Subject: Joint reducer for our rental robot arms

We rent robot arms to factories by the week. They are stalled, knocked and overloaded by people who have never used one, and we need to know about it before the next customer does. We want 2,000 a year of a hollow-shaft strain wave reducer that senses its own torque, input angle and temperature.

The ratio is nominally 100:1; our controller takes any exact whole number within 2 per cent. Output torque is 87 Nm nominal, 204 Nm peak and 369 Nm in a collision, with a tilting moment of 258 Nm. The input runs at 2,500 r/min on average and 5,000 at most. We expect 7,000 hours at nominal torque, and lost motion under 1 arc minute.

The fixed side sits in a 115 mm bore and is held by twelve M4 bolts on a 102 mm circle. The arm's link has a 60 mm pilot bore and sixteen M4 bolts on a 77 mm circle. All are class 12.9, tightened to 4.3 Nm. Our drive pulley has a 29 mm spigot and six M3 screws on a 33.5 mm circle. Pulley and cable plugs are on the fixed side, and the next joint's cables run through the middle. There is 66 mm of length, not counting pulley and plugs, and each reducer may weigh 2.4 kg.

Supply is 24 V, 2.4 W at most. All joints share one two-wire RS-485 line that passes from joint to joint. The torque signal feeds a safety function to ISO 13849-1, PL d, category 3.

The arms work indoors at 0 to 40 °C, in any attitude, under our own joint covers. No grease may leak, and nobody will regrease them. Our workshop must be able to change the electronics without opening the gearing.

We are aiming at 650 euros a unit.

**Design reasoning**

**1. What the joint has to survive**

- The collision torque of 369 Nm sizes the joints and thin walls. The 258 Nm moment sizes the main bearing.
- The flexible gear bends twice per input turn: 7,000 h × 60 × 2,500 × 2 = 2.1 thousand million bends. Its bending stress must therefore stay low.
- At 70 per cent efficiency, peak load asks 204 / (101 × 0.7) = 2.9 Nm of the shaft.

**2. Keeping the middle open and the sensor still**

A cup-shaped flexspline has an inward bottom that needs a bolted hub round the shaft. Here the front shaft bearing is 52 mm outside and the sleeve 60 mm inside, which leaves 4 mm a side. So I use a hat shape, with the rim turned outward and clamped in the host's bolt stack.

Either gear can be held. If the flexspline turned, its strain gauges would need a slip ring. I hold it and let the circular spline drive the link. With 200 and 202 teeth the ratio is 202 / 2 = 101:1, within the 2 per cent.

**3. One bearing inside the bolt circle**

Two 85 × 110 × 13 mm ball bearings would take 26 mm of length and cover the 102 mm bolt circle. One row of crossed rollers fits inside it: 36 rollers, 6 × 5.8 mm, on an 85 mm circle.

- Load: 2 × 258 / 0.085 = 6.1 kN.
- Static rating: 44 × 0.95 × 36 × 5.2 × 6 × 0.707 = 33 kN.

Both rings are whole, so neither raceway has a joint all round. The rollers enter through one radial hole. A roller leaning at 45 degrees is about 7.9 mm across its chamfered corners, and the hole is 9 mm at its narrowest. A pinned plug carries the raceway across it.

**4. Thin walls for many bends**

The flexspline is 42CrMo4, quenched and tempered.

- Sleeve wall 0.4 mm: shear at 369 Nm is 369,000 / (2π × 30.2² × 0.4) = 161 MPa.
- Wall under the teeth 0.555 mm over the balls. The cam lifts it by 0.33 mm, so plain hoop bending is 206,000 × 0.278 × 3 × 0.33 / 30.3² = 62 MPa. Tooth roots raise this.
- The sleeve flares toward its mouth, so the teeth are cut 0.11 mm deeper there and 0.06 mm higher at the inner end.

The teeth are module 0.3 stubs with 0.38 mm working depth. Over the balls, the short axis clears by 31.025 − 0.33 = 30.695 against 30.975, or 0.28 mm. At the teeth's inner end, which stands higher and is drawn in about 0.07 mm less, 0.28 − 0.06 − 0.07 = 0.15 mm is left.

**5. A cam that stays on its axis**

One arc minute at the teeth is 0.009 mm, so ordinary fits are too loose. Pilots and bearing seats are graded and paired to 0.006 mm of play on the diameter. Splines and wave generator are matched as a set.

Cam and shaft are one piece, which removes a fit. Two 6808 bearings carry it, 29 mm apart. Cam thrust, estimated at up to 470 N either way, reaches solid shoulders. A graded shim leaves 0.02 mm of end play.

Aluminium end plates would be lighter. But an 85 mm aluminium skirt on an iron spline opens by 85 × 12e-6 × 40 = 0.04 mm when 40 K warmer, many times the play allowed. The mass limit has room for C45 steel.

**6. Reading torque where it already passes**

A separate sensor disc would have only 66 − 59.5 = 6.5 mm of length, and adds a piece and a bolted joint. The flexspline's diaphragm already carries nearly the full torque. It is 0.45 mm thick, and at 204 Nm the strain along a 45 degree grid at radius 38.3 mm is 204,000 / (2π × 38.3² × 0.45) / (2 × 79,300) = 310 microstrain.

Gauges glued one by one would cost hours of skilled work. The price aim decides for one printed film, 68 to 81 mm across, with all grids placed at once. It has two channels, each with torque, cam angle and temperature. The bond starts at 70 mm, so the film's inner edge is free where the diaphragm bends most.

The amplifiers' gain is set for 400 Nm each way. With 300 Nm, a 369 Nm collision would read only as full scale.

The cam's two lobes look alike, so the film's angle reading repeats every half turn. A two-pole ring magnet on the shaft tells the halves apart, as its field turns only once a turn. Each channel has its own two-axis Hall sensor for it on the sensor board.

- Room: the shaft stands 55.5 − 49 = 6.5 mm out of its seal. The magnet, 38 × 50 × 3 mm, sits 1 mm in front of the seal and 2.5 mm behind the pulley.
- Field: 0.6 T and 2,490 mm³ give at least 0.6 × 2,490 / (4π × 31³) = 0.004 T at the sensors, 31 mm out. That is 80 times the earth's field, before the steel nearby takes its share.

**7. Two signals out of a grease room**

Each channel has its own tail, crossing the rim in a channel 0.8 mm deep. Under the O-ring, resin fills this level with the face, so the seat is unbroken. The tail ends on a small terminal board with a socket, on the rigid rim, under a hatch in the flange outside the O-ring. A short lead joins it to the sensor board. The board therefore comes out with the gearing closed.

Each channel has its own 3.3 V regulator, amplifier, processor and RS-485 driver. Two four-pole connectors pass supply and bus on to the next joint.

**8. Bolts that carry, screws that only hold**

The unit's eight M3 screws hold it together until it is fitted. The host's bolts clamp the same stacks and carry torque by friction. One M4 bolt gives 4.3 / (0.2 × 0.004) = 5.4 kN. With a friction coefficient of 0.12:

- front: 12 × 5,375 × 0.12 × 0.051 = 395 Nm;
- rear: 16 × 5,375 × 0.12 × 0.0385 = 397 Nm.

**Making, at 2,000 a year**

- Flexspline: turned from heat-treated hollow bar, thinned and hobbed on a mandrel, then peened. No quench follows to distort the thin wall, and no forging die is paid for.
- Circular spline: ductile iron, turned, with its teeth broached straight through. This serves the price, and asks for teeth without a shoulder.
- Bearing rings: 100Cr6, turned and drilled soft, then raceways induction hardened and ground.
- Input shaft: 42CrMo4, turned and ground, cam milled last from the ground journals, seal tracks plated.
- Flange and rear plate: C45, turned and milled, fits ground.
- Cover: laser-cut stainless sheet with four formed tabs, so no press tool.
- Spacers: moulded acetal; 72,000 a year pay for a mould.
- Filling plug: 100Cr6, turned, milled and hardened; its raceway is ground with the outer ring's.
- Retainer: laser-cut spring steel.
- Gauge film and boards: etched as printed circuits; the film's backing is die cut.
- Bought: rollers, ball bearings, flexible bearing, lip seals, O-rings, shims, ring magnet, Hall sensors, sockets, connectors, flat cables and fasteners.

**Assembly**

1. Put the outer ring round the inner. Feed in rollers and spacers, fit and pin the plug, check the drag, and press in the main seal.
2. Join tails, terminal boards and sockets to the film. Bond it to the flexspline and pot the tails.
3. Lower the flexspline through the bearing, then screw on the flange with its seal and O-ring.
4. Put flexible bearing, retainer and ball bearings on the shaft. Push it in from the rear, which springs the sleeve oval.
5. Grease the teeth and slide on the matched circular spline.
6. Choose the shim and screw on the rear plate.
7. Glue the ring magnet on the shaft. Fit the board over its key pin, plug in the leads, and screw on the cover.
8. Run in, calibrate both channels and check for leaks.

For service, with pulley and plugs off, four M2 screws free the cover, and the board lifts out once its two leads are unplugged. A new board needs calibrating.

**Check against the brief**

| Target | Verdict |
|---|---|
| Ratio | met, 101:1 |
| 369 Nm | to be tested; the bolted joints hold 395 Nm by the sum above, with dry faces, only 7 per cent over on an assumed friction, which must be measured before release or raised by a friction coating, and entering tips then clear by an estimated 0.02 mm |
| 87 and 204 Nm | to be tested on the teeth |
| 258 Nm tilt | met, 6.1 kN on 33 kN; a bolt sees at most 4 × 258 / (12 × 0.102) = 840 N against 5.4 kN of clamping |
| Speed | to be tested; the seal lips run at π × 0.038 × 5,000 / 60 = 9.9 m/s |
| 7,000 hours | to be tested |
| Lost motion | to be tested |
| Interfaces | diameters and bolt circles met as drawn; pulley open: at the shaft's end the pulley must stay within 60 mm across, to clear the connectors, and must not reach back over the shaft, where the ring magnet sits. The connectors begin 30.1 mm from the axis, and 0.1 mm a side is too little for play and plug latches, so I need your pulley's drawing, or must move them outward |
| Cables through the middle | open; the bore is 29 mm, less your spigot's wall, but it spins, and a fixed tube to guard the cables isn't in the model yet |
| Length 66 mm | met, 59.5 mm over the connectors |
| Mass 2.4 kg | met, 2.1 kg |
| 24 V, 2.4 W; RS-485 | supply and bus met by the electrical layout; draw to be added up part by part and tested, as the 24 × 0.1 = 2.4 W allotted leaves no margin |
| Torque, input angle, temperature | to be tested; the range of 400 Nm each way takes in a 369 Nm collision, which your controller must log, as the unit has no overload record yet, and the ring magnet tells the cam's two half turns apart, with 4 mT at the sensors by the sum above, less what the flange and a steel pulley take |
| PL d, category 3 | not shown; MTTFD, diagnostic coverage and common causes, such as the shared film and its bond, are to be worked out, and the whole to be tested with your controller |
| 0 to 40 °C, leaks, grease for life | to be tested |
| Electronics change | met for the sensor board, which lies outside the seals; open for the gauge film |
| 650 euros | not costed, and quotes are still to be got; served by the broached iron spline, hollow bar, printed film and catalogue bearings |

These weak spots stay open until you have answered on them and the root stress is worked out:

- Matched gears are replaced only as a set.
- Before running in, peak tooth load may reach an estimated 116 N/mm. The root stress from it has yet to be worked out.
- A torque range of 400 Nm each way makes the reading 400 / 300 = 1.33 times as coarse as one of 300 Nm.
- Both channels share one supply inlet, one 5 V converter and one bus. The controller must treat silence as a fault.
- The electronics have no sealing of their own and rely on your joint cover.
- Replacing the gauge film means opening the gearing. If your workshop must change it too, the film has to move outside the seals.
- One ring magnet serves both channels. It is glued on in front of the seal, so drawing the shaft out costs a new magnet.

design.py (build123d, millimetres) builds the pieces and their assembly, and ends with product, the parts list, where each made piece names the folder of its shop programs. Its other words: bodies: what moves as one, the first standing still; joins: how the copies of a body hold; joints: a tree, each at 0 in the pose drawn; flexible: thin and springy; couples: gears, screws, belts and cables; order: each copy with the way it comes from, and how far; show: about six seconds of the product at work; stands: false if it is held, hung or bolted down; mounted: what a wall, door or bench holds; bends: pressed aside as the other moves; part_of: the larger machine; in_place: wound, tied or threaded where it sits; yearly: how many are made in a year; spec: the ratings, loads, sizes and flows of such a product; aside: pushed off its place meanwhile. Part 1 of 2:

FILE: design.py
"""Hollow-shaft strain wave reducer, 100:1, with torque, angle and temperature sensing.

The axis is z, and z = 0 is the shaft's rear end. The flange, with the flexspline and the sensor, is held on the motor's side; the cam on
the shaft bends the flexspline into the circular spline, and each turn of it sets circular spline and rear plate on by two teeth, at 101:1.
"""

from math import acos, cos, degrees, pi, radians, sin, sqrt, tan

from build123d import *


# Heights of the faces that stack up
LENGTH = 55.5
PILOT_END = 0.5
REAR_FACE = 6
SPLINE_REAR, SPLINE_FRONT = 11.5, 21.5
PLATE_EDGE = 14.5
RING_REAR, RING_FRONT = 23.5, 42
SKIRT_EDGE = 39
RIM_FRONT = 45.3
HUB_FRONT = 49
FLANGE_FACE = 54.5

# Edges and fits
EDGE, FINE_EDGE, ROOT = 0.5, 0.3, 0.4
# Every fit is given on the diameter. Pilots and seats are graded and paired, and keep the cam within 0.007 of the circular spline's axis
PILOT_PLAY, SEAT_PLAY = 0.006, 0.006
BEARING_PRESS = 0.01  # k5
SEAL_PRESS = 0.2  # ISO 6194, rubber outside

# The faces that the host is bolted to
FLANGE_D, BODY_D, PLATE_D, PILOT_D = 115, 110, 90, 60
BOLT_HOLE = 4.5  # ISO 273 for M4
FRONT_CIRCLE, FRONT_BOLTS = 102, 12
REAR_CIRCLE, REAR_BOLTS = 77, 16
REAR_THREAD, REAR_THREAD_DEPTH = 4, 7  # M4
SHAFT_D, BORE_D = 38, 29
SHAFT_CIRCLE, SHAFT_BOLTS, SHAFT_THREAD, SHAFT_THREAD_DEPTH = 33.5, 6, 3, 6  # M3
SHAFT_ANGLE = 49
PITCH = {2: 0.4, 3: 0.5, 4: 0.7}  # ISO 261, coarse
TAP_ROOM = 4  # pitches drilled past a blind thread
DRILL_POINT = 140

# Gearing
RATIO = 100
FLEX_TEETH = 2 * RATIO
SPLINE_TEETH = FLEX_TEETH + 2
MODULE, PRESSURE_ANGLE, SHIFT = 0.3, 20, 3.1
LIFT = 0.33  # the cam's rise above its mean radius
TOOTH_HEIGHT, WORKING_DEPTH, TIP_ROOM = 0.47, 0.38, 0.06  # stub teeth, as they stand over the balls
FLANK_EASE = 0.002  # the teeth take this up as the sleeve bends, so both flanks bear with no backlash
TAPER, CROWN_R = 0.016, 1000  # the sleeve flares, so the teeth sink toward its mouth, along an arc
TIP_RELIEF, TIP_RELIEF_LENGTH = 0.06, 0.2  # on each flank of the circular spline: entering tips pass by 0.04, and by 0.02 under shock
FLEX_ROOT_R = MODULE * (FLEX_TEETH / 2 - 1.25 + SHIFT)
FLEX_TIP_R = FLEX_ROOT_R + TOOTH_HEIGHT
SPLINE_TIP_R = FLEX_TIP_R + LIFT - WORKING_DEPTH
SPLINE_ROOT_R = FLEX_TIP_R + LIFT + TIP_ROOM
SLEEVE_BORE, SLEEVE_WALL, DIAPHRAGM, KNEE_R = 60, 0.4, 0.45, 2
SLEEVE_END, TEETH_END, TEETH_RUN_OUT = 12.2, 22.5, 3.5
RIM_BORE, RIM_ROOT = 88, 0.8
DIAPHRAGM_FRONT = RING_FRONT + DIAPHRAGM
SPLINE_D, SPIGOT_D, SPIGOT_END = 85, 68, 24.5

# Wave generator and shaft
CAM_D, CAM_WIDTH = 45, 9  # flexible bearing 45 x 60 x 9
RETAINER_BORE, RETAINER_D, RETAINER_T = 40.4, 47, 0.5
CAM_BLANK_D, COLLAR_D, COLLAR_WIDTH, WAIST_D = 46.2, 47.6, 1.5, 43
WAVE_BALL, WAVE_BALLS, WAVE_RING = 5, 23, 1.7
RELIEF_D, RELIEF_REAR, RELIEF_FRONT, RELIEF_RAMP = 29.4, 22, 45.5, 0.6
JOURNAL_D, SEAT_D, BEARING_WIDTH = 40, 52, 7  # ISO 15, 6808
REAR_BEARING, BEARING_SPAN = 6, 29
FRONT_BEARING = REAR_BEARING + BEARING_SPAN
CAM_REAR = REAR_BEARING + BEARING_WIDTH + RETAINER_T
BALL_PLANE, CAM_FRONT = CAM_REAR + CAM_WIDTH / 2, CAM_REAR + CAM_WIDTH
BALL, BALLS, BEARING_RING = 3.2, 25, 1.9
SHIM_BORE, SHIM_D, SHIM_T = 48.5, 51.6, 0.3  # picked to leave the shaft 0.02 of end play
# The cam's thrust, up to 470 N either way, goes through a bearing to a solid shoulder
REAR_SHOULDER, FRONT_SHOULDER = REAR_BEARING - SHIM_T, FRONT_BEARING + BEARING_WIDTH
SEAL_D, SEAL_WIDTH, LIP_SQUEEZE = 50, 5, 0.15

# Crossed roller bearing
ROLLER_CIRCLE, ROLLER_Z = 85, REAR_FACE + 29.6
ROLLER_D, ROLLER_L, ROLLERS = 6, 5.8, 36
INNER_D, INNER_BORE, INNER_FRONT, OUTER_BORE = 84.5, 66, 41, 85.5
VEE = ROLLER_D / sqrt(2)  # from the rollers' middle to the point of each groove
UNDERCUT_WIDTH, UNDERCUT_DEPTH = 0.5, 0.2  # the grinding wheel's run-out
SEAL_LAND_D, SEAL_LAND_END, MAIN_SEAL_D = 84, 29.5, 94
PLUG_D, PLUG_ANGLE, PLUG_END = 10, 240, 54.7
PLUG_NOSE_D, PLUG_SEAT, PLUG_CONE, PLUG_UNDERCUT = 9, 49.8, 30, 1  # the cone leads the O-ring in, and stops the plug
PLUG_O_RING, PLUG_GROOVE, PLUG_GROOVE_WIDTH = 7, 47.4, 1.3  # on the nose, so that it passes the dowel's hole untouched
PLUG_DOWEL_CIRCLE, PULLER_THREAD, PULLER_DEPTH, PLUG_SLOT, PLUG_SLOT_DEPTH = 103, 4, 3.2, 1, 0.5
SPACER_D, SPACER_WEB, SPACER_CUP = 4.6, 1.3, 3.2  # the train has 3 mm of play, too little for a spacer to tip
SPACER_INSET = 0.5  # it seats inside the roller circle

# O-rings, and the screws and dowels that hold the unit together until it is bolted in
CORD, GROOVE_WIDTH, GROOVE_DEPTH = 1, 1.5, 0.8
FRONT_O_RING, REAR_O_RING = 90, SPIGOT_D
SCREW, SCREWS, SCREW_HOLE, HEAD_BORE, HEAD_DEPTH = 3, 4, 3.4, 6, 3.3  # ISO 4762 M3
FRONT_SCREW_L, FRONT_SCREW_ANGLE, FRONT_THREAD_L = 25, 30, 7
REAR_SCREW_L, REAR_SCREW_ANGLE, REAR_SCREW_THREAD = 16, 45, 5
DOWEL_D, DOWEL_L, DOWEL_ROOM, DOWEL_PLAY = 3, 16, 1, 0.6  # ISO 2338
DOWEL_DRILL, DOWEL_PROUD = 2.8, 2.5  # how far a dowel reaches into each end plate
DOWEL_HOLE = 3.2  # a dowel is tight in its bearing ring only, and clocks the pieces that the pilots centre
FRONT_DOWEL_ANGLE, FRONT_DOWEL_Z = 150, RIM_FRONT + DOWEL_PROUD - DOWEL_L
REAR_DOWEL_Z, PLUG_DOWEL_Z = SPLINE_REAR - DOWEL_PROUD, RING_FRONT - 0.1 - DOWEL_L
GREASE_POCKET = (56, 65, 1)  # inside, outside, depth

# Flange
RECESS_D, CORE_D, POCKET_WIDTH, POCKET_R, LUG_R = 110, 93.5, 17, 2.2, 2.5
LEDGE, FLOOR, INNER_LEDGE_D = 48.9, 48, 58.4  # the board lies on both ledges
HUB_D, HUB_REAR, HUB_COVE = 56.5, 35.5, 3
LEAD_ANGLES = (60, 240)
HATCH_FROM, HATCH_TO, HATCH_WIDTH, HATCH_R = 48, 54.2, 9, 2  # over each terminal board, outside the O-ring
KEY_AT, KEY_D, KEY_L, KEY_DEPTH, KEY_DRILL = (50, 4.7), 2, 4, 2.8, 1.8  # ISO 2338, under one ear: the board fits one way only

# Cover
SHEET, BEND_R = 0.8, 0.8
COVER_FRONT = FLANGE_FACE - 0.3
COVER_HOLE, COVER_ROOT_D, COVER_D, LOBE_WIDTH = 57.5, 92.5, 109, 16
LOBE_R, NOTCH_R = 2, 2.8
TABS, TAB_WALL, TAB_END, TAB_R = 4, 46.8, 54, 2
RELIEF_WIDTH, RELIEF_FROM = 0.8, 44.5  # deep enough to clear the bend
COVER_CIRCLE, COVER_SCREW, COVER_SCREW_L, COVER_SCREW_HOLE = 100, 2, 6, 2.4  # ISO 7045 M2
PLAIN_WASHER, SPRING_WASHER = 0.3, 0.5
WINDOW_WIDTH, WINDOW_END, WINDOW_R = 12.4, 37, 0.4

# Electronics
BOARD_T, BOARD_D, EAR_WIDTH, EAR_END, EAR_R, BOARD_HOLE = 1.6, 91.5, 15, 53.5, 1.5, 2.2
BOARD_FRONT = LEDGE + BOARD_T
CONNECTOR_ANGLES, CONNECTOR_R = (30, 90), 33.3
CONNECTOR_DEPTH, CONNECTOR_WIDTH, CONNECTOR_HEIGHT, CONNECTOR_WALL, CONNECTOR_FLOOR = 5.4, 10.4, 7.4, 0.8, 2
LUG_SIZE, LUG_HEIGHT = 1.8, 1.6
POLES, POLE_PITCH, PIN_SIZE, PIN_HEIGHT = 4, 1.5, 0.5, 6.6
NAIL_WIDTH, NAIL_T, NAIL_HEIGHT = 4.2, 0.3, 5.8
FILM_BORE, FILM_D, FILM_T, BACKING_T = 68, 81, 0.1, 0.05  # about the circle on which the cam bends the diaphragm least
BACKING_BORE = 70  # just inside the film's innermost back copper
TORQUE_R = 38.3  # the torque grids' circle, where the cam stretches the diaphragm one way as much as it shortens it the other
TONGUE_WIDTH, TONGUE_TIP, TONGUE_R = 8, 29.5, 0.5
TAIL_FROM, TAIL_RISE, TAIL_TO, TAIL_BEND = 30.5, (33.5, 37), 49.5, 2
TERMINAL_FROM, TERMINAL_TO, TERMINAL_WIDTH, TERMINAL_T = 47.6, 54.2, 8.6, 0.4
CHANNEL_WIDTH, CHANNEL_DEPTH, POTTING_END = 9, 0.8, 47.5  # in the rim, for each tail
CHANNEL_FLOOR = RIM_FRONT - CHANNEL_DEPTH
FILM_REAR, TERMINAL_FRONT = DIAPHRAGM_FRONT + BACKING_T, CHANNEL_FLOOR + TERMINAL_T
TAIL_SOCKET_R, TAIL_SOCKET_DEPTH, TAIL_SOCKET_WIDTH, TAIL_SOCKET_HEIGHT, TAIL_SOCKET_FLOOR = 51.7, 3, 6.5, 3.8, 1
LEAD_WIDTH, LEAD_T, LEAD_BEND, LEAD_SLACK = 4.5, 0.12, 1, 1.5
LEAD_END_T, LEAD_END_L = 0.3, 4  # stiffened, to the thickness that both sockets clamp
SOCKET_R, SOCKET_DEPTH, SOCKET_WIDTH, SOCKET_HEIGHT = 41.5, 5.6, 7.1, 2
MAGNET_D, MAGNET_T, MAGNET_REAR = 50, 3, 50  # on the shaft, between its seal and the pulley; the board passes over it
HALL_R, HALL_ANGLES, HALL_SIZE, HALL_HEIGHT = 31, (150, 330), 3, 1

UP = (Align.CENTER, Align.CENTER, Align.MIN)
DOWN = (Align.CENTER, Align.CENTER, Align.MAX)


def sunk(z):
    """How much deeper the flexspline's teeth are cut at z than over the balls."""
    return TAPER * (BALL_PLANE - z) + (BALL_PLANE - z) ** 2 / (2 * CROWN_R)


# Half sections of the turned pieces: (radius, z), with ("C", size) on a chamfered corner and ("R", size) on a rounded one
REAR_PLATE_SECTION = [
    (SEAL_D / 2, PILOT_END, "C", EDGE),
    (PILOT_D / 2, PILOT_END, "C", EDGE),
    (PILOT_D / 2, REAR_FACE, "R", ROOT),
    (PLATE_D / 2, REAR_FACE, "C", EDGE),
    (PLATE_D / 2, PLATE_EDGE, "C", EDGE),
    (SPLINE_D / 2, PLATE_EDGE, "C", EDGE),
    (SPLINE_D / 2, SPLINE_REAR, "R", ROOT),
    ((SEAT_D + SEAT_PLAY) / 2, SPLINE_REAR, "C", FINE_EDGE),
    ((SEAT_D + SEAT_PLAY) / 2, REAR_SHOULDER, "R", 0.2),
    (SEAL_D / 2, REAR_SHOULDER),
]
SPLINE_SECTION = [
    (SPLINE_TIP_R, SPLINE_REAR, "C", EDGE),
    ((SPLINE_D - PILOT_PLAY) / 2, SPLINE_REAR, "C", EDGE),
    ((SPLINE_D - PILOT_PLAY) / 2, SPLINE_FRONT, "C", EDGE),
    ((SPIGOT_D - PILOT_PLAY) / 2, SPLINE_FRONT, "R", ROOT),
    ((SPIGOT_D - PILOT_PLAY) / 2, SPIGOT_END, "C", EDGE),
    (SPLINE_TIP_R, SPIGOT_END, "C", EDGE),
]
INNER_RING_SECTION = [
    (REAR_O_RING / 2 + GROOVE_WIDTH, SPLINE_FRONT),
    (SEAL_LAND_D / 2, SPLINE_FRONT, "C", EDGE),
    (SEAL_LAND_D / 2, SEAL_LAND_END, "R", 0.2),
    (INNER_D / 2, SEAL_LAND_END),
    (INNER_D / 2, INNER_FRONT, "C", EDGE),
    (INNER_BORE / 2, INNER_FRONT, "C", EDGE),
    (INNER_BORE / 2, SPIGOT_END + EDGE),
    (SPIGOT_D / 2, SPIGOT_END + EDGE, "R", ROOT),
    (SPIGOT_D / 2, SPLINE_FRONT + GROOVE_DEPTH, "C", FINE_EDGE),
    (REAR_O_RING / 2 + GROOVE_WIDTH, SPLINE_FRONT + GROOVE_DEPTH, "R", ROOT),
]
OUTER_RING_SECTION = [
    (MAIN_SEAL_D / 2, RING_REAR, "C", EDGE),
    ((BODY_D - PILOT_PLAY) / 2, RING_REAR, "C", EDGE),
    ((BODY_D - PILOT_PLAY) / 2, RING_FRONT, "C", EDGE),
    (OUTER_BORE / 2, RING_FRONT, "C", (RIM_BORE - OUTER_BORE) / 2),  # clears the diaphragm as it flexes
    (OUTER_BORE / 2, RING_REAR + SEAL_WIDTH, "C", FINE_EDGE),
    (MAIN_SEAL_D / 2, RING_REAR + SEAL_WIDTH, "R", ROOT),
]
FLEXSPLINE_SECTION = [
    (SLEEVE_BORE / 2, SLEEVE_END, "C", 0.2),
    (FLEX_TIP_R - sunk(SLEEVE_END), SLEEVE_END, "C", FINE_EDGE),
    (FLEX_TIP_R, BALL_PLANE),
    (FLEX_TIP_R - sunk(TEETH_END), TEETH_END),
    (SLEEVE_BORE / 2 + SLEEVE_WALL, TEETH_END + TEETH_RUN_OUT),
    (SLEEVE_BORE / 2 + SLEEVE_WALL, RING_FRONT, "R", KNEE_R),
    ((BODY_D - PILOT_PLAY) / 2, RING_FRONT, "C", FINE_EDGE),
    ((BODY_D - PILOT_PLAY) / 2, RIM_FRONT, "C", EDGE),
    (RIM_BORE / 2, RIM_FRONT, "C", FINE_EDGE),
    (RIM_BORE / 2, DIAPHRAGM_FRONT, "R", RIM_ROOT),
    (SLEEVE_BORE / 2, DIAPHRAGM_FRONT, "R", KNEE_R + SLEEVE_WALL),
]
SHAFT_OUTSIDE = [
    (SHAFT_D / 2, 0, "C", EDGE),
    (SHAFT_D / 2, REAR_BEARING - EDGE, "R", ROOT),
    ((JOURNAL_D + BEARING_PRESS) / 2, REAR_BEARING - EDGE, "C", EDGE),
    ((JOURNAL_D + BEARING_PRESS) / 2, CAM_REAR, "R", 0.2),
    (WAIST_D / 2, CAM_REAR),
    (CAM_BLANK_D / 2, CAM_REAR + 2 * EDGE),
    (CAM_BLANK_D / 2, CAM_FRONT),
    (COLLAR_D / 2, CAM_FRONT),
    (COLLAR_D / 2, CAM_FRONT + COLLAR_WIDTH, "C", EDGE),
    (WAIST_D / 2, CAM_FRONT + COLLAR_WIDTH, "R", 1),
    (WAIST_D / 2, FRONT_BEARING, "C", 0.2),
    ((JOURNAL_D + BEARING_PRESS) / 2, FRONT_BEARING, "R", 0.2),
    ((JOURNAL_D + BEARING_PRESS) / 2, FRONT_SHOULDER + EDGE, "C", EDGE),
    (SHAFT_D / 2, FRONT_SHOULDER + EDGE, "R", ROOT),
    (SHAFT_D / 2, LENGTH, "C", FINE_EDGE),
]
SHAFT_INSIDE = [
    (BORE_D / 2, LENGTH, "C", EDGE),
    (BORE_D / 2, RELIEF_FRONT),
    (RELIEF_D / 2, RELIEF_FRONT - RELIEF_RAMP),
    (RELIEF_D / 2, RELIEF_REAR + RELIEF_RAMP),
    (BORE_D / 2, RELIEF_REAR),
    (BORE_D / 2, 0, "C", EDGE),
]
FLANGE_SECTION = [
    ((SEAT_D + SEAT_PLAY) / 2, HUB_REAR, "C", EDGE),
    (HUB_D / 2, HUB_REAR, "C", EDGE),
    (HUB_D / 2, RIM_FRONT, "R", HUB_COVE),
    (BODY_D / 2, RIM_FRONT, "R", ROOT),
    (BODY_D / 2, SKIRT_EDGE, "C", EDGE),
    (FLANGE_D / 2, SKIRT_EDGE, "C", EDGE),
    (FLANGE_D / 2, FLANGE_FACE, "C", EDGE),
    (CORE_D / 2, FLANGE_FACE),
    (CORE_D / 2, HUB_FRONT),
    (SEAL_D / 2, HUB_FRONT, "C", EDGE),
    (SEAL_D / 2, FRONT_SHOULDER),
    ((SEAT_D + SEAT_PLAY) / 2, FRONT_SHOULDER, "R", 0.2),
]


def polar(r, angle):
    return r * cos(radians(angle)), r * sin(radians(angle))


def spaced(count, first=0):
    return [first + 360 * k / count for k in range(count)]


FRONT_BOLT_ANGLES = spaced(FRONT_BOLTS, 180 / FRONT_BOLTS)
REAR_BOLT_ANGLES = spaced(REAR_BOLTS, 180 / REAR_BOLTS)
FRONT_SCREW_ANGLES = spaced(SCREWS, FRONT_SCREW_ANGLE)
REAR_SCREW_ANGLES = spaced(SCREWS, REAR_SCREW_ANGLE)
POCKET_ANGLES = spaced(FRONT_BOLTS)
TAB_ANGLES = spaced(TABS)


def on_circle(d, angles, z, from_rear=False):
    """Places for holes on a circle, entered from the front or from the rear."""
    return [Pos(*polar(d / 2, a), z) * Rot(180 * from_rear, 0, 0) for a in angles]


def half_section(corners):
    """The sketch of a half section, in the XZ plane."""
    with BuildSketch() as sketch:
        with BuildLine():
            Polyline([c[:2] for c in corners], close=True)
        make_face()
        for r, z, kind, size in (c for c in corners if len(c) == 4):
            corner = sketch.vertices().sort_by_distance((r, z, 0))[0]
            chamfer(corner, size) if kind == "C" else fillet(corner, size)
    return Plane.XZ * sketch.sketch


def annulus(inside, outside, z=0):
    with BuildSketch() as sketch:
        Circle(outside / 2)
        Circle(inside / 2, mode=Mode.SUBTRACT)
    return Pos(0, 0, z) * sketch.sketch


def drilled_depth(thread, depth):
    return depth + TAP_ROOM * PITCH[thread]


def blind_hole(d, depth, drill, drill_depth):
    """A tapped or reamed hole along -z, with the drilled hole and its point below it."""
    point = drill / 2 / tan(radians(DRILL_POINT / 2))
    with BuildPart() as hole:
        revolve(half_section([(0, 0), (d / 2, 0), (d / 2, -depth), (drill / 2, -depth), (drill / 2, -drill_depth), (0, -drill_depth - point)]), Axis.Z)
    return hole.part


def tapped_hole(thread, depth):
    return blind_hole(thread, depth, thread - PITCH[thread], drilled_depth(thread, depth))


def led_in(d):
    """The radii of a countersunk hole, and its angle."""
    return {"radius": d / 2, "counter_sink_radius": d / 2 + FINE_EDGE, "counter_sink_angle": 90}


def raceway(side, back=0, undercut=UNDERCUT_WIDTH):
    """The 90 degree groove and its undercut: side is 1 in the outer ring and -1 in the inner one; back sets the flanks back."""
    middle, half, point = ROLLER_CIRCLE / 2, undercut / 2, VEE + back * sqrt(2)
    flank = [(middle, point), (middle + side * (point - half), half), (middle + side * (VEE + UNDERCUT_DEPTH), half)]
    return [(r, ROLLER_Z - z) for r, z in flank] + [(r, ROLLER_Z + z) for r, z in reversed(flank)]


def tooth_thickness(r, z=BALL_PLANE):
    """The flexspline's involute tooth, across at radius r and height z."""
    pitch_r, alpha = MODULE * FLEX_TEETH / 2, radians(PRESSURE_ANGLE)
    there = acos(pitch_r * cos(alpha) / r)
    at_pitch = MODULE * pi / 2 + 2 * (SHIFT * MODULE - sunk(z)) * tan(alpha)
    return 2 * r * (at_pitch / (2 * pitch_r) + tan(alpha) - alpha - tan(there) + there)


def across(flank):
    """The corners of a tooth or gap as (radius, angle from its middle); flank lists (radius, width there) from the inside out."""
    side = [(r, degrees(width / 2 / r)) for r, width in flank]
    return [(r, -half) for r, half in side] + side[::-1]


def flex_gap(z):
    """The section at z of the gap that follows the flexspline's tooth on +x."""
    flank = [(r, 2 * pi * r / FLEX_TEETH - tooth_thickness(r, z)) for r in (FLEX_ROOT_R - sunk(z), FLEX_TIP_R + TIP_ROOM - sunk(z))]
    return [polar(r, 180 / FLEX_TEETH + half) for r, half in across(flank)]


def spline_gap(r):
    """The circular spline's gap, across at radius r: the flexspline's tooth as the cam lifts it, eased on a parabola toward the tips."""
    eased = max(0, 1 - (r - SPLINE_TIP_R) / TIP_RELIEF_LENGTH) ** 2
    return tooth_thickness(r - LIFT) + FLANK_EASE + 2 * TIP_RELIEF * eased


SPLINE_FLANK = [(r, spline_gap(r)) for r in (SPLINE_TIP_R - 0.02, SPLINE_TIP_R + TIP_RELIEF_LENGTH / 2, SPLINE_TIP_R + TIP_RELIEF_LENGTH, SPLINE_ROOT_R)]
SPLINE_OUTLINE = [polar(r, a + half) for a in spaced(SPLINE_TEETH) for r, half in across(SPLINE_FLANK)]


def make_rear_plate():
    with BuildPart() as plate:
        revolve(half_section(REAR_PLATE_SECTION), Axis.Z)
        extrude(annulus(REAR_O_RING, REAR_O_RING + 2 * GROOVE_WIDTH, SPLINE_REAR), -GROOVE_DEPTH, mode=Mode.SUBTRACT)
        extrude(annulus(*GREASE_POCKET[:2], SPLINE_REAR), -GREASE_POCKET[2], mode=Mode.SUBTRACT)
        with Locations(on_circle(REAR_CIRCLE, REAR_BOLT_ANGLES, SPLINE_REAR)):
            Hole(BOLT_HOLE / 2)
        with Locations(on_circle(REAR_CIRCLE, REAR_SCREW_ANGLES, REAR_FACE, from_rear=True)):
            CounterBoreHole(SCREW_HOLE / 2, HEAD_BORE / 2, HEAD_DEPTH)
        with Locations((REAR_CIRCLE / 2, 0, SPLINE_REAR)):
            CounterSinkHole(**led_in(DOWEL_HOLE), depth=DOWEL_PROUD + DOWEL_PLAY)
    return plate.part


def make_circular_spline():
    with BuildPart() as spline:
        revolve(half_section(SPLINE_SECTION), Axis.Z)
        with Locations(on_circle(REAR_CIRCLE, REAR_BOLT_ANGLES, SPLINE_FRONT)):
            Hole(BOLT_HOLE / 2)
        with Locations(on_circle(REAR_CIRCLE, REAR_SCREW_ANGLES, SPLINE_FRONT)):
            Hole(SCREW_HOLE / 2)
        with Locations((REAR_CIRCLE / 2, 0, SPLINE_FRONT)):
            CounterSinkHole(**led_in(DOWEL_HOLE))
        with BuildSketch(Plane.XY.offset(SPLINE_REAR)):
            Polygon(*SPLINE_OUTLINE, align=None)
        extrude(amount=SPIGOT_END - SPLINE_REAR, mode=Mode.SUBTRACT)
    return spline.part


REAR_DOWEL_DEPTH = REAR_DOWEL_Z + DOWEL_L - SPLINE_FRONT


def make_inner_ring():
    bolt_thread, screw_thread = tapped_hole(REAR_THREAD, REAR_THREAD_DEPTH), tapped_hole(SCREW, REAR_SCREW_THREAD)
    dowel_seat = blind_hole(DOWEL_D, REAR_DOWEL_DEPTH, DOWEL_DRILL, REAR_DOWEL_DEPTH + DOWEL_ROOM)
    with BuildPart() as ring:
        revolve(half_section(INNER_RING_SECTION), Axis.Z)
        revolve(half_section(raceway(-1)), Axis.Z, mode=Mode.SUBTRACT)
        with Locations(on_circle(REAR_CIRCLE, REAR_BOLT_ANGLES, SPLINE_FRONT, from_rear=True)):
            add(bolt_thread, mode=Mode.SUBTRACT)
        with Locations(on_circle(REAR_CIRCLE, REAR_SCREW_ANGLES, SPLINE_FRONT, from_rear=True)):
            add(screw_thread, mode=Mode.SUBTRACT)
        with Locations(on_circle(REAR_CIRCLE, [0], SPLINE_FRONT, from_rear=True)):
            add(dowel_seat, mode=Mode.SUBTRACT)
            CounterSinkHole(**led_in(DOWEL_D), depth=REAR_DOWEL_DEPTH)
    return ring.part


# The outer ring has its filling hole on its own +x
RING_SCREW_ANGLES = [a - PLUG_ANGLE for a in FRONT_SCREW_ANGLES]
RING_DOWELS = [(FRONT_CIRCLE, FRONT_DOWEL_ANGLE - PLUG_ANGLE, RING_FRONT - FRONT_DOWEL_Z), (PLUG_DOWEL_CIRCLE, 0, RING_FRONT - PLUG_DOWEL_Z)]  # circle, angle, depth
ALONG_PLUG, PLUG_AXIS = Plane.YZ * Pos(0, ROLLER_Z) * Rot(0, 0, 90), Axis((0, 0, ROLLER_Z), (1, 0, 0))
PLUG_SLOPE = tan(radians(PLUG_CONE))
PLUG_NOSE_END = PLUG_SEAT - (PLUG_D - PLUG_NOSE_D) / 2 / PLUG_SLOPE
FILLING_HOLE = [(PLUG_NOSE_D / 2, SEAL_LAND_D / 2), (PLUG_NOSE_D / 2, PLUG_NOSE_END), (PLUG_D / 2, PLUG_SEAT), (PLUG_D / 2, BODY_D / 2 - FINE_EDGE / PLUG_SLOPE),
                (PLUG_D / 2 + FINE_EDGE, BODY_D / 2)]


def make_outer_ring():
    with BuildPart() as ring:
        revolve(half_section(OUTER_RING_SECTION), Axis.Z)
        revolve(half_section(raceway(1)), Axis.Z, mode=Mode.SUBTRACT)
        extrude(annulus(FRONT_O_RING, FRONT_O_RING + 2 * GROOVE_WIDTH, RING_FRONT), -GROOVE_DEPTH, mode=Mode.SUBTRACT)
        with Locations(on_circle(FRONT_CIRCLE, FRONT_BOLT_ANGLES, RING_FRONT)):
            Hole(BOLT_HOLE / 2)
        # The screws' threads lie behind the hardened zone
        with Locations(on_circle(FRONT_CIRCLE, RING_SCREW_ANGLES, RING_FRONT)):
            CounterBoreHole(SCREW / 2, SCREW_HOLE / 2, RING_FRONT - RING_REAR - FRONT_THREAD_L)
        # Each dowel stands on a shoulder, and can be driven out from the rear
        for circle, angle, depth in RING_DOWELS:
            with Locations(on_circle(circle, [angle], RING_FRONT)):
                Hole(DOWEL_DRILL / 2)
                CounterSinkHole(**led_in(DOWEL_D), depth=depth)
        revolve(ALONG_PLUG * half_section([(0, FILLING_HOLE[0][1]), *FILLING_HOLE, (0, FILLING_HOLE[-1][1])]), PLUG_AXIS, mode=Mode.SUBTRACT)
    return ring.part


PLUG_SECTION = [
    (0, OUTER_BORE / 2),
    ((PLUG_NOSE_D - PILOT_PLAY) / 2, OUTER_BORE / 2, "C", FINE_EDGE),
    ((PLUG_NOSE_D - PILOT_PLAY) / 2, PLUG_NOSE_END),
    ((PLUG_D - PILOT_PLAY) / 2, PLUG_SEAT),
    ((PLUG_D - PILOT_PLAY) / 2, PLUG_END, "C", FINE_EDGE),
    (0, PLUG_END),
]


def make_filling_plug():
    """Carries the outer raceway across the filling hole, and is ground with its ring, pinned in; it lies along x, with the bearing's axis on z."""
    thread = tapped_hole(PULLER_THREAD, PULLER_DEPTH)
    with BuildPart() as plug:
        revolve(ALONG_PLUG * half_section(PLUG_SECTION), PLUG_AXIS)
        extrude(ALONG_PLUG * annulus(PLUG_NOSE_D - 2 * GROOVE_DEPTH, PLUG_D, PLUG_GROOVE), PLUG_GROOVE_WIDTH, mode=Mode.SUBTRACT)
        revolve(half_section(raceway(1, undercut=PLUG_UNDERCUT)), Axis.Z, mode=Mode.SUBTRACT)
        with Locations((PLUG_DOWEL_CIRCLE / 2, 0, ROLLER_Z + PLUG_D / 2)):
            CounterSinkHole(**led_in(DOWEL_D))
        # A blade in the slot clocks the plug; the thread takes a puller once the dowel is out
        with Locations(ALONG_PLUG * Pos(0, 0, PLUG_END)):
            add(thread, mode=Mode.SUBTRACT)
        with Locations((PLUG_END, 0, ROLLER_Z)):
            Box(2 * PLUG_SLOT_DEPTH, PLUG_D, PLUG_SLOT, mode=Mode.SUBTRACT)
    return plug.part


def make_spacer():
    """Lies along z between two crossed rollers, with a cup for each."""
    reach = SPACER_WEB / 2 + SPACER_CUP
    with BuildPart() as spacer:
        Cylinder(SPACER_D / 2, 2 * reach)
        with Locations((0, 0, reach)):
            Cylinder(SPACER_CUP, 2 * SPACER_D, rotation=(90, 0, 0), mode=Mode.SUBTRACT)
        with Locations((0, 0, -reach)):
            Cylinder(SPACER_CUP, 2 * SPACER_D, rotation=(0, 90, 0), mode=Mode.SUBTRACT)
    return spacer.part


def make_flexspline():
    """Round, as it is made. In the unit the cam springs its open end oval by LIFT, which puts the teeth WORKING_DEPTH
    into the circular spline at both ends of the long axis and draws them clear on the short one."""
    with BuildPart() as gap:
        for z in (SLEEVE_END - EDGE, BALL_PLANE, TEETH_END + TEETH_RUN_OUT):
            with BuildSketch(Plane.XY.offset(z)):
                Polygon(*flex_gap(z), align=None)
        loft()
    with BuildPart() as flexspline:
        revolve(half_section(FLEXSPLINE_SECTION), Axis.Z)
        with Locations(on_circle(FRONT_CIRCLE, FRONT_BOLT_ANGLES, RIM_FRONT)):
            Hole(BOLT_HOLE / 2)
        with Locations(on_circle(FRONT_CIRCLE, FRONT_SCREW_ANGLES, RIM_FRONT)):
            Hole(SCREW_HOLE / 2)
        with Locations(on_circle(FRONT_CIRCLE, [FRONT_DOWEL_ANGLE], RING_FRONT, from_rear=True)):
            CounterSinkHole(**led_in(DOWEL_HOLE))
        # The film's two tails cross the rim below its face
        with BuildSketch(Plane.XY.offset(CHANNEL_FLOOR)):
            with Locations([Rot(0, 0, a) for a in LEAD_ANGLES]):
                Rectangle(BODY_D, CHANNEL_WIDTH, align=(Align.MIN, Align.CENTER))
        extrude(amount=CHANNEL_DEPTH, mode=Mode.SUBTRACT)
        with PolarLocations(0, FLEX_TEETH):
            add(gap.part, mode=Mode.SUBTRACT)
    return flexspline.part


def make_input_shaft():
    thread = tapped_hole(SHAFT_THREAD, SHAFT_THREAD_DEPTH)
    with BuildPart() as shaft:
        revolve(half_section(SHAFT_OUTSIDE + SHAFT_INSIDE), Axis.Z)
        # The cam is cut last, from the ground journals; it is milled, since the grinder cuts only rounds
        with BuildSketch(Plane.XY.offset(CAM_FRONT)):
            Circle(COLLAR_D / 2)
            Ellipse((CAM_D + BEARING_PRESS) / 2 + LIFT, (CAM_D + BEARING_PRESS) / 2 - LIFT, mode=Mode.SUBTRACT)
        extrude(amount=-CAM_WIDTH, mode=Mode.SUBTRACT)
        with Locations(on_circle(SHAFT_CIRCLE, spaced(SHAFT_BOLTS, SHAFT_ANGLE), LENGTH)):
            add(thread, mode=Mode.SUBTRACT)
    return shaft.part


def make_retainer():
    """Clamped in front of the rear bearing's inner ring, it keeps the flexible bearing on the cam when the thrust reverses."""
    with BuildPart() as retainer:
        extrude(annulus(RETAINER_BORE, RETAINER_D), RETAINER_T)
    return retainer.part


def corners_at(sketch, d):
    """The corners of a sketch that lie on a circle, less the circle's own seam."""
    return sketch.vertices().filter_by(lambda v: abs(sqrt(v.X**2 + v.Y**2) - d / 2) < 1e-3 and abs(v.Y) > 1e-3)


def lobed(root_d, tip_d, width, angles, tip_r, root_r):
    """A disc with parallel-sided lobes."""
    with BuildSketch() as sketch:
        with Locations([Rot(0, 0, a) for a in angles]):
            Rectangle(tip_d, width, align=(Align.MIN, Align.CENTER))
        Circle(tip_d / 2, mode=Mode.INTERSECT)
        Circle(root_d / 2)
        fillet(corners_at(sketch, tip_d), tip_r)
        fillet(corners_at(sketch, root_d), root_r)
    return sketch.sketch


def flange_recess():
    return lobed(CORE_D, RECESS_D, POCKET_WIDTH, POCKET_ANGLES, POCKET_R, LUG_R)


def make_flange():
    recess = Pos(0, 0, LEDGE) * (flange_recess() - Circle(HUB_D / 2))
    with BuildPart() as flange:
        revolve(half_section(FLANGE_SECTION), Axis.Z)
        extrude(recess, FLANGE_FACE - LEDGE, mode=Mode.SUBTRACT)
        extrude(annulus(INNER_LEDGE_D, COVER_ROOT_D, FLOOR), LEDGE - FLOOR, mode=Mode.SUBTRACT)
        extrude(annulus(FRONT_O_RING, FRONT_O_RING + 2 * GROOVE_WIDTH, RIM_FRONT), GROOVE_DEPTH, mode=Mode.SUBTRACT)
        with Locations(on_circle(FRONT_CIRCLE, FRONT_BOLT_ANGLES, FLANGE_FACE)):
            CounterSinkHole(**led_in(BOLT_HOLE))
        with Locations(on_circle(FRONT_CIRCLE, FRONT_SCREW_ANGLES, LEDGE)):
            Hole(SCREW_HOLE / 2)
        with Locations(on_circle(FRONT_CIRCLE, [FRONT_DOWEL_ANGLE], RIM_FRONT, from_rear=True)):
            CounterSinkHole(**led_in(DOWEL_HOLE), depth=DOWEL_PROUD + DOWEL_PLAY)
        with Locations(on_circle(COVER_CIRCLE, TAB_ANGLES, LEDGE)):
            Hole(COVER_SCREW / 2)
        with Locations((*KEY_AT, LEDGE)):
            Hole(KEY_DRILL / 2)
            CounterSinkHole(**led_in(KEY_D), depth=KEY_DEPTH)
        with BuildSketch(Plane.XY.offset(RIM_FRONT)):
            with Locations([Rot(0, 0, a) * Pos((HATCH_FROM + HATCH_TO) / 2, 0) for a in LEAD_ANGLES]):
                RectangleRounded(HATCH_TO - HATCH_FROM, HATCH_WIDTH, HATCH_R)
        extrude(amount=LEDGE - RIM_FRONT, mode=Mode.SUBTRACT)
    return flange.part


TAB_ROOT = TAB_WALL - SHEET - BEND_R  # where a tab's first bend begins


def cover_face():
    """The cover's flat front, up to the roots of its tabs."""
    outline = lobed(COVER_ROOT_D, COVER_D, LOBE_WIDTH, [a for a in POCKET_ANGLES if a not in TAB_ANGLES], LOBE_R, NOTCH_R)
    tabs = [Rot(0, 0, a) for a in TAB_ANGLES]
    with BuildSketch() as face:
        add(outline)
        with Locations([tab * Pos(TAB_ROOT, 0) for tab in tabs]):
            Rectangle(2 * SHEET, LOBE_WIDTH, align=(Align.MAX, Align.CENTER))
            Rectangle(2 * SHEET, LOBE_WIDTH, align=(Align.MIN, Align.CENTER), mode=Mode.SUBTRACT)
        with Locations([tab * Pos(RELIEF_FROM, side * (LOBE_WIDTH + RELIEF_WIDTH) / 2) for tab in tabs for side in (1, -1)]):
            SlotOverall(4 * RELIEF_WIDTH, RELIEF_WIDTH, align=(Align.MIN, Align.CENTER), mode=Mode.SUBTRACT)
        Circle(COVER_HOLE / 2, mode=Mode.SUBTRACT)
        with Locations([Rot(0, 0, a) * Pos(WINDOW_END, 0) for a in CONNECTOR_ANGLES]):
            RectangleRounded(WINDOW_WIDTH, WINDOW_WIDTH, WINDOW_R, align=(Align.MAX, Align.CENTER), mode=Mode.SUBTRACT)
    return face.sketch


def make_cover():
    under, foot, outer_r = COVER_FRONT - SHEET, BOARD_FRONT + SHEET, BEND_R + SHEET
    step = half_section([(TAB_ROOT - SHEET, COVER_FRONT), (TAB_WALL, COVER_FRONT, "R", outer_r), (TAB_WALL, foot, "R", BEND_R), (TAB_END, foot),
                         (TAB_END, BOARD_FRONT), (TAB_WALL - SHEET, BOARD_FRONT, "R", outer_r), (TAB_WALL - SHEET, under, "R", BEND_R), (TAB_ROOT - SHEET, under)])
    face = Pos(0, 0, under) * cover_face()
    with BuildPart() as tab:
        extrude(step, LOBE_WIDTH / 2, both=True)
        fillet(tab.edges().filter_by(Axis.Z).group_by(Axis.X)[-1], TAB_R)
        with Locations((COVER_CIRCLE / 2, 0, foot)):
            Hole(COVER_SCREW_HOLE / 2)
    with BuildPart() as cover:
        extrude(face, SHEET)
        with PolarLocations(0, TABS):
            add(tab.part)
    return cover.part


def board_outline():
    return lobed(BOARD_D, 2 * EAR_END, EAR_WIDTH, TAB_ANGLES, EAR_R, EAR_R)


def make_sensor_board():
    outline = board_outline()
    with BuildPart() as board:
        extrude(outline, BOARD_T)
        Hole(COVER_HOLE / 2)
        with PolarLocations(COVER_CIRCLE / 2, TABS):
            Hole(BOARD_HOLE / 2)
        with Locations(KEY_AT):
            Hole(BOARD_HOLE / 2)
    return board.part


def make_gauge_backing():
    """Sticky on both sides: it bonds the film's ring, and parts its copper from the steel. The ring's inner edge, where the
    diaphragm bends most, stays unbonded, so that the tracks from the tongues don't crack."""
    with BuildPart() as backing:
        extrude(annulus(BACKING_BORE, FILM_D), BACKING_T)
    return backing.part


def film_outline():
    with BuildSketch() as outline:
        add(annulus(FILM_BORE, FILM_D))
        with Locations([Rot(0, 0, a) * Pos(TONGUE_TIP, 0) for a in LEAD_ANGLES]):
            RectangleRounded((FILM_BORE + FILM_D) / 4 - TONGUE_TIP, TONGUE_WIDTH, TONGUE_R, align=(Align.MIN, Align.CENTER))
        fillet(corners_at(outline, FILM_BORE), TONGUE_R)
    return outline.sketch


def make_gauge_film():
    """A ring of etched grids. Its pads and thermistors lie on two tongues that hang free over the knee, and take none of the diaphragm's strain."""
    outline = film_outline()
    with BuildPart() as film:
        extrude(outline, FILM_T)
    return film.part


def terminal_outline():
    with BuildSketch() as outline:
        RectangleRounded(TERMINAL_TO - TERMINAL_FROM, TERMINAL_WIDTH, TONGUE_R)
    return outline.sketch


def make_terminal_board():
    """Ends a tail in a socket on the rigid rim, so that the flange goes on and comes off with nothing to thread."""
    outline = terminal_outline()
    with BuildPart() as board:
        extrude(outline, TERMINAL_T)
    return board.part


# Bought parts


def flat_cable(corners, bend):
    """Through corners in the XZ plane."""
    with BuildPart() as cable:
        with BuildLine(Plane.XZ) as line:
            FilletPolyline(*corners, radius=bend)
        path = line.wire()
        with BuildSketch(Plane(path @ 0, x_dir=(0, 1, 0), z_dir=path % 0)):
            Rectangle(LEAD_WIDTH, LEAD_T)
        sweep(path=path)
    return cable.part


def make_gauge_tail():
    """Formed to a step by the film's tongue. Its long level run flexes with the diaphragm, and goes on through the rim's channel to the terminal board."""
    low, high = FILM_REAR + FILM_T + LEAD_T / 2, TERMINAL_FRONT + LEAD_T / 2
    return flat_cable([(TAIL_FROM, low), (TAIL_RISE[0], low), (TAIL_RISE[1], high), (TAIL_TO, high)], TAIL_BEND)


def make_gauge_lead():
    """Up from the terminal board's socket, through the flange's hatch, and over into the sensor board's."""
    low, high = TERMINAL_FRONT + TAIL_SOCKET_FLOOR, BOARD_FRONT + SOCKET_HEIGHT / 2
    cable = flat_cable([(TAIL_SOCKET_R, low), (TAIL_SOCKET_R, high + LEAD_SLACK), (SOCKET_R + LEAD_END_L + LEAD_BEND, high), (SOCKET_R, high)], LEAD_BEND)
    with BuildPart() as lead:
        add(cable)
        with Locations((TAIL_SOCKET_R, 0, low)):
            Box(LEAD_END_T, LEAD_WIDTH, LEAD_END_L, align=UP)
        with Locations((SOCKET_R + LEAD_END_L / 2, 0, high)):
            Box(LEAD_END_L, LEAD_WIDTH, LEAD_END_T)
    return lead.part


def make_lead_seal():
    """Resin as it has cured round a tail, level with the rim's face, so that the O-ring has an unbroken seat."""
    band = annulus(RIM_BORE + 2 * FINE_EDGE, 2 * POTTING_END)
    with BuildPart() as seal:
        extrude(band, CHANNEL_DEPTH)
        Box(BODY_D, CHANNEL_WIDTH, CHANNEL_DEPTH, align=(Align.MIN, Align.CENTER, Align.MIN), mode=Mode.INTERSECT)
        with Locations((0, 0, TERMINAL_T)):
            Box(2 * BODY_D, LEAD_WIDTH, LEAD_T, align=UP, mode=Mode.SUBTRACT)
    return seal.part


def make_tail_socket():
    with BuildPart() as socket:
        Box(TAIL_SOCKET_DEPTH, TAIL_SOCKET_WIDTH, TAIL_SOCKET_HEIGHT, align=UP)
        with Locations((0, 0, TAIL_SOCKET_FLOOR)):
            Box(LEAD_END_T, LEAD_WIDTH, TAIL_SOCKET_HEIGHT, align=UP, mode=Mode.SUBTRACT)
    return socket.part


def make_lead_socket():
    with BuildPart() as socket:
        Box(SOCKET_DEPTH, SOCKET_WIDTH, SOCKET_HEIGHT, align=UP)
        with Locations((0, 0, SOCKET_HEIGHT / 2)):
            Box(SOCKET_DEPTH, LEAD_WIDTH, LEAD_END_T, align=(Align.MIN, Align.CENTER, Align.CENTER), mode=Mode.SUBTRACT)
    return socket.part


POLE_PLACES = [(0, (k - (POLES - 1) / 2) * POLE_PITCH) for k in range(POLES)]


def make_hall_sensor():
    """Tells the cam's two half turns apart by the ring magnet on the shaft."""
    with BuildPart() as sensor:
        Box(HALL_SIZE, HALL_SIZE, HALL_HEIGHT, align=UP)
    return sensor.part


def make_connector_housing():
    wall, lug_y = CONNECTOR_WALL, (CONNECTOR_WIDTH - LUG_SIZE) / 2
    with BuildPart() as housing:
        with BuildSketch():
            RectangleRounded(CONNECTOR_DEPTH, CONNECTOR_WIDTH, ROOT)
        extrude(amount=CONNECTOR_HEIGHT)
        # Two guides for the plug's latch, and the catch
        with BuildSketch(Plane.XY.offset(CONNECTOR_HEIGHT)):
            with Locations([((CONNECTOR_DEPTH - LUG_SIZE) / 2, side * lug_y) for side in (1, -1)]):
                RectangleRounded(LUG_SIZE, LUG_SIZE, ROOT)
        extrude(amount=LUG_HEIGHT)
        with Locations((-CONNECTOR_DEPTH / 2, 0, CONNECTOR_HEIGHT - wall)):
            Box(2 * EDGE, LUG_SIZE, wall, align=DOWN)
        # The plug's room, keyed by two corner ribs
        with BuildSketch(Plane.XY.offset(CONNECTOR_FLOOR)):
            Rectangle(CONNECTOR_DEPTH - 2 * wall, CONNECTOR_WIDTH - 2 * LUG_SIZE)
            with Locations((-wall / 2, 0)):
                Rectangle(CONNECTOR_DEPTH - 4 * wall, CONNECTOR_WIDTH - 2 * wall - EDGE)
        extrude(amount=CONNECTOR_HEIGHT - CONNECTOR_FLOOR, mode=Mode.SUBTRACT)
        with Locations(POLE_PLACES):
            Box(PIN_SIZE, PIN_SIZE, CONNECTOR_FLOOR, align=UP, mode=Mode.SUBTRACT)
        with Locations((-CONNECTOR_DEPTH / 2, 0)):
            Box(CONNECTOR_DEPTH, POLES * POLE_PITCH, NAIL_T, align=UP, mode=Mode.SUBTRACT)
    return housing.part


def make_connector_pin():
    with BuildPart() as pin:
        Box(PIN_SIZE, PIN_SIZE, PIN_HEIGHT, align=UP)
        chamfer(pin.edges().group_by(Axis.Z)[-1], PIN_SIZE / 4)
        Box(CONNECTOR_DEPTH / 2 + EDGE, PIN_SIZE, NAIL_T, align=(Align.MAX, Align.CENTER, Align.MIN))
    return pin.part


def make_connector_nail():
    with BuildPart() as nail:
        Box(NAIL_WIDTH, NAIL_T, NAIL_HEIGHT, align=UP)
        with Locations((0, 0, 0.7 * NAIL_HEIGHT)):
            Box(NAIL_WIDTH / 3, NAIL_T, CONNECTOR_WALL, mode=Mode.SUBTRACT)
    return nail.part


def make_bearing_ring(bore, outside, width, ball, ring, outer, shields=False):
    """One ring of a ball bearing, with its raceway."""
    pitch_r, r0 = (bore + outside) / 4, outside / 2 if outer else bore / 2
    r1 = r0 - ring if outer else r0 + ring
    with BuildPart() as part:
        revolve(half_section([(r0, 0, "C", FINE_EDGE), (r1, 0), (r1, width), (r0, width, "C", FINE_EDGE)]), Axis.Z)
        with Locations((0, 0, width / 2)):
            Torus(pitch_r, ball / 2 + 0.02, mode=Mode.SUBTRACT)
        for z in (EDGE, width - EDGE - FINE_EDGE) * shields:
            extrude(annulus(bore + 2 * ring + ROOT, outside - ring, z), FINE_EDGE)
    return part.part


def make_ball_set(bore, outside, width, ball, count, lift=0):
    """The balls of a bearing in their cage."""
    pitch_r = (bore + outside) / 4
    with BuildPart() as balls:
        with BuildSketch(Plane.XY.offset(width / 2 + ball / 5)):
            Ellipse(pitch_r + lift + ball / 6, pitch_r - lift + ball / 6)
            Ellipse(pitch_r + lift - ball / 6, pitch_r - lift - ball / 6, mode=Mode.SUBTRACT)
        extrude(amount=ball / 2.5)
        with Locations([Pos(*polar(pitch_r + lift * cos(radians(2 * a)), a), width / 2) * Rot(0, 0, a) for a in spaced(count)]):
            Sphere(ball / 2)
    return balls.part


def make_wave_ring(outer):
    """A ring of the flexible bearing, oval as it sits on the cam."""
    rise = 2 * LIFT / (SLEEVE_BORE if outer else CAM_D)
    return scale(make_bearing_ring(CAM_D, SLEEVE_BORE, CAM_WIDTH, WAVE_BALL, WAVE_RING, outer), (1 + rise, 1 - rise, 1), about=(0, 0, 0))


def make_lip_seal(shaft, outside):
    """Its open side, toward the grease, is z = 0; the lip is drawn into the shaft, and the outside into the bore."""
    r0, r1, w = shaft / 2, (outside + SEAL_PRESS) / 2, SEAL_WIDTH
    with BuildPart() as seal:
        revolve(half_section([(r1 - 1.2, 0), (r1, 0, "C", EDGE), (r1, w, "C", EDGE), (r0 + 0.4, w), (r0 + 0.4, w - 0.6), (r0 + 1, w - 1.6),
                              (r0 - LIP_SQUEEZE, 1.3), (r0 + 0.7, 0.4), (r0 + 2, 0.4), (r0 + 2, w - 1.2), (r1 - 1.2, w - 1.2)]), Axis.Z)
    return seal.part


def make_o_ring(bore):
    with BuildPart() as ring:
        Torus((bore + CORD) / 2, CORD / 2)
    return ring.part


def make_washer(bore, outside, thickness):
    with BuildPart() as washer:
        extrude(annulus(bore, outside), thickness)
    return washer.part


def make_pin(d, length):
    with BuildPart() as pin:
        Cylinder(d / 2, length, align=UP)
        chamfer(pin.edges().filter_by(GeomType.CIRCLE), min(d / 10, FINE_EDGE))
    return pin.part

def make_cap_screw(length):
    """ISO 4762 M3."""
    with BuildPart() as screw:
        revolve(half_section([(0, -length), (SCREW / 2, -length, "C", 0.35), (SCREW / 2, 0), (2.75, 0), (2.75, 3, "C", 0.25), (0, 3)]), Axis.Z)
        with BuildSketch(Plane.XY.offset(3)):
            RegularPolygon(1.25, 6, major_radius=False)
        extrude(amount=-1.65, mode=Mode.SUBTRACT)
    return screw.part


def make_pan_screw():
    """ISO 7045 M2."""
    with BuildPart() as screw:
        revolve(half_section([(0, -COVER_SCREW_L), (COVER_SCREW / 2, -COVER_SCREW_L, "C", 0.25), (COVER_SCREW / 2, 0), (2, 0), (2, 1.6, "R", 0.6), (0, 1.6)]), Axis.Z)
        with BuildSketch(Plane.XY.offset(1.6)):
            Rectangle(2.1, 0.5)
            Rectangle(0.5, 2.1)
        extrude(amount=-1, mode=Mode.SUBTRACT)
    return screw.part


# Rollers and spacers take turns round the raceway, measured from the filling hole
ROLLER_ANGLES = spaced(ROLLERS)
SPACER_ANGLES = spaced(ROLLERS, 180 / ROLLERS)


def in_raceway(angle, k, tilt=0, inset=0):
    """On the roller circle, leaning 45 degrees in or out by turns; a spacer tilts to seat on both its rollers."""
    side = 1 if k % 2 else -1
    return Rot(0, 0, PLUG_ANGLE + angle) * Pos(ROLLER_CIRCLE / 2 - inset, 0, ROLLER_Z) * Rot(side * tilt, 0, 0) * Rot(0, side * 45, 0)


def up(z):
    return Pos(0, 0, z)


if __name__ == "__main__":
    bearing = (JOURNAL_D, SEAT_D, BEARING_WIDTH, BALL)
    bearing_inner, bearing_outer = make_bearing_ring(*bearing, BEARING_RING, False), make_bearing_ring(*bearing, BEARING_RING, True, shields=True)
    bearing_balls = make_ball_set(*bearing, BALLS)
    bearings = [up(REAR_BEARING), up(FRONT_BEARING)]
    roller, spacer, dowel = make_pin(ROLLER_D, ROLLER_L), make_spacer(), make_pin(DOWEL_D, DOWEL_L)
    shaft_seal, front_o_ring, rear_o_ring = make_lip_seal(SHAFT_D, SEAL_D), make_o_ring(FRONT_O_RING), make_o_ring(REAR_O_RING)
    front_screw, rear_screw, cover_screw = make_cap_screw(FRONT_SCREW_L), make_cap_screw(REAR_SCREW_L), make_pan_screw()
    plain_washer, spring_washer = make_washer(2.2, 5, PLAIN_WASHER), make_washer(2.1, 4.4, SPRING_WASHER)
    housing, pin, nail = make_connector_housing(), make_connector_pin(), make_connector_nail()
    tail, terminal_board, tail_socket = make_gauge_tail(), make_terminal_board(), make_tail_socket()
    lead, lead_seal, socket, hall_sensor = make_gauge_lead(), make_lead_seal(), make_lead_socket(), make_hall_sensor()
    connectors = [Rot(0, 0, a) * Pos(CONNECTOR_R, 0, BOARD_FRONT) for a in CONNECTOR_ANGLES]
    tab_seats = on_circle(COVER_CIRCLE, TAB_ANGLES, BOARD_FRONT + SHEET)

    assembly = Compound(children=[
        Location() * make_rear_plate(),  # Rear plate-1
        Location() * make_circular_spline(),  # Circular spline-1
        Location() * make_inner_ring(),  # Inner ring-1
        Rot(0, 0, PLUG_ANGLE) * make_outer_ring(),  # Outer ring-1
        Rot(0, 0, PLUG_ANGLE) * make_filling_plug(),  # Filling plug-1
        Rot(0, 0, PLUG_ANGLE) * Pos(PLUG_GROOVE + PLUG_GROOVE_WIDTH / 2, 0, ROLLER_Z) * Rot(0, 90, 0) * make_o_ring(PLUG_O_RING),  # Plug O-ring-1
        *[in_raceway(a, k) * up(-ROLLER_L / 2) * roller for k, a in enumerate(ROLLER_ANGLES)],  # Roller
        *[in_raceway(a, k, SPACER_ANGLES[0], SPACER_INSET) * Rot(90, 0, 0) * spacer for k, a in enumerate(SPACER_ANGLES)],  # Spacer
        Location() * make_flexspline(),  # Flexspline-1
        Location() * make_input_shaft(),  # Input shaft-1
        up(CAM_REAR) * make_wave_ring(False),  # Wave bearing inner ring-1
        up(CAM_REAR) * make_ball_set(CAM_D, SLEEVE_BORE, CAM_WIDTH, WAVE_BALL, WAVE_BALLS, LIFT),  # Wave bearing balls-1
        up(CAM_REAR) * make_wave_ring(True),  # Wave bearing outer ring-1
        up(CAM_REAR - RETAINER_T) * make_retainer(),  # Retainer-1
        *[place * bearing_inner for place in bearings],  # Shaft bearing inner ring
        *[place * bearing_balls for place in bearings],  # Shaft bearing balls
        *[place * bearing_outer for place in bearings],  # Shaft bearing outer ring
        up(REAR_SHOULDER) * make_washer(SHIM_BORE, SHIM_D, SHIM_T),  # Shim-1
        up(PILOT_END + SEAL_WIDTH) * Rot(180, 0, 0) * shaft_seal,  # Shaft seal-1
        up(HUB_FRONT - SEAL_WIDTH) * shaft_seal,  # Shaft seal-2
        up(RING_REAR + SEAL_WIDTH) * Rot(180, 0, 0) * make_lip_seal(SEAL_LAND_D, MAIN_SEAL_D),  # Main seal-1
        *[up(z) * rear_o_ring for z in (SPLINE_REAR - GROOVE_DEPTH / 2, SPLINE_FRONT + GROOVE_DEPTH / 2)],  # Rear O-ring
        *[up(z) * front_o_ring for z in (RING_FRONT - GROOVE_DEPTH / 2, RIM_FRONT + GROOVE_DEPTH / 2)],  # Front O-ring
        Pos(*polar(PLUG_DOWEL_CIRCLE / 2, PLUG_ANGLE), PLUG_DOWEL_Z) * dowel,  # Dowel-1
        Pos(REAR_CIRCLE / 2, 0, REAR_DOWEL_Z) * dowel,  # Dowel-2
        Pos(*polar(FRONT_CIRCLE / 2, FRONT_DOWEL_ANGLE), FRONT_DOWEL_Z) * dowel,  # Dowel-3
        *[place * rear_screw for place in on_circle(REAR_CIRCLE, REAR_SCREW_ANGLES, REAR_FACE + HEAD_DEPTH, from_rear=True)],  # Rear screw
        Location() * make_flange(),  # Flange-1
        *[place * front_screw for place in on_circle(FRONT_CIRCLE, FRONT_SCREW_ANGLES, LEDGE)],  # Front screw
        Pos(*KEY_AT, LEDGE - KEY_DEPTH) * make_pin(KEY_D, KEY_L),  # Key pin-1
        up(DIAPHRAGM_FRONT) * make_gauge_backing(),  # Gauge backing-1
        up(FILM_REAR) * make_gauge_film(),  # Gauge film-1
        *[Rot(0, 0, a) * tail for a in LEAD_ANGLES],  # Gauge tail
        *[Rot(0, 0, a) * Pos((TERMINAL_FROM + TERMINAL_TO) / 2, 0, CHANNEL_FLOOR) * terminal_board for a in LEAD_ANGLES],  # Terminal board
        *[Rot(0, 0, a) * Pos(TAIL_SOCKET_R, 0, TERMINAL_FRONT) * tail_socket for a in LEAD_ANGLES],  # Tail socket
        *[Rot(0, 0, a) * lead for a in LEAD_ANGLES],  # Gauge lead
        *[Rot(0, 0, a) * up(CHANNEL_FLOOR) * lead_seal for a in LEAD_ANGLES],  # Lead seal
        up(LEDGE) * make_sensor_board(),  # Sensor board-1
        *[Rot(0, 0, a) * Pos(SOCKET_R, 0, BOARD_FRONT) * socket for a in LEAD_ANGLES],  # Lead socket
        *[Rot(0, 0, a) * Pos(HALL_R, 0, BOARD_FRONT) * hall_sensor for a in HALL_ANGLES],  # Hall sensor
        up(MAGNET_REAR) * make_washer(SHAFT_D, MAGNET_D, MAGNET_T),  # Ring magnet-1
        *[place * housing for place in connectors],  # Connector housing
        *[place * Pos(*pole) * pin for place in connectors for pole in POLE_PLACES],  # Connector pin
        *[place * Pos(0, side * (CONNECTOR_WIDTH + NAIL_T) / 2) * nail for place in connectors for side in (1, -1)],  # Connector nail
        Location() * make_cover(),  # Cover-1
        *[place * plain_washer for place in tab_seats],  # Plain washer
        *[place * up(PLAIN_WASHER) * spring_washer for place in tab_seats],  # Spring washer
        *[place * up(PLAIN_WASHER + SPRING_WASHER) * cover_screw for place in tab_seats],  # Cover screw
    ])


def copies(name, count):
    return [f"{name}-{k + 1}" for k in range(count)]
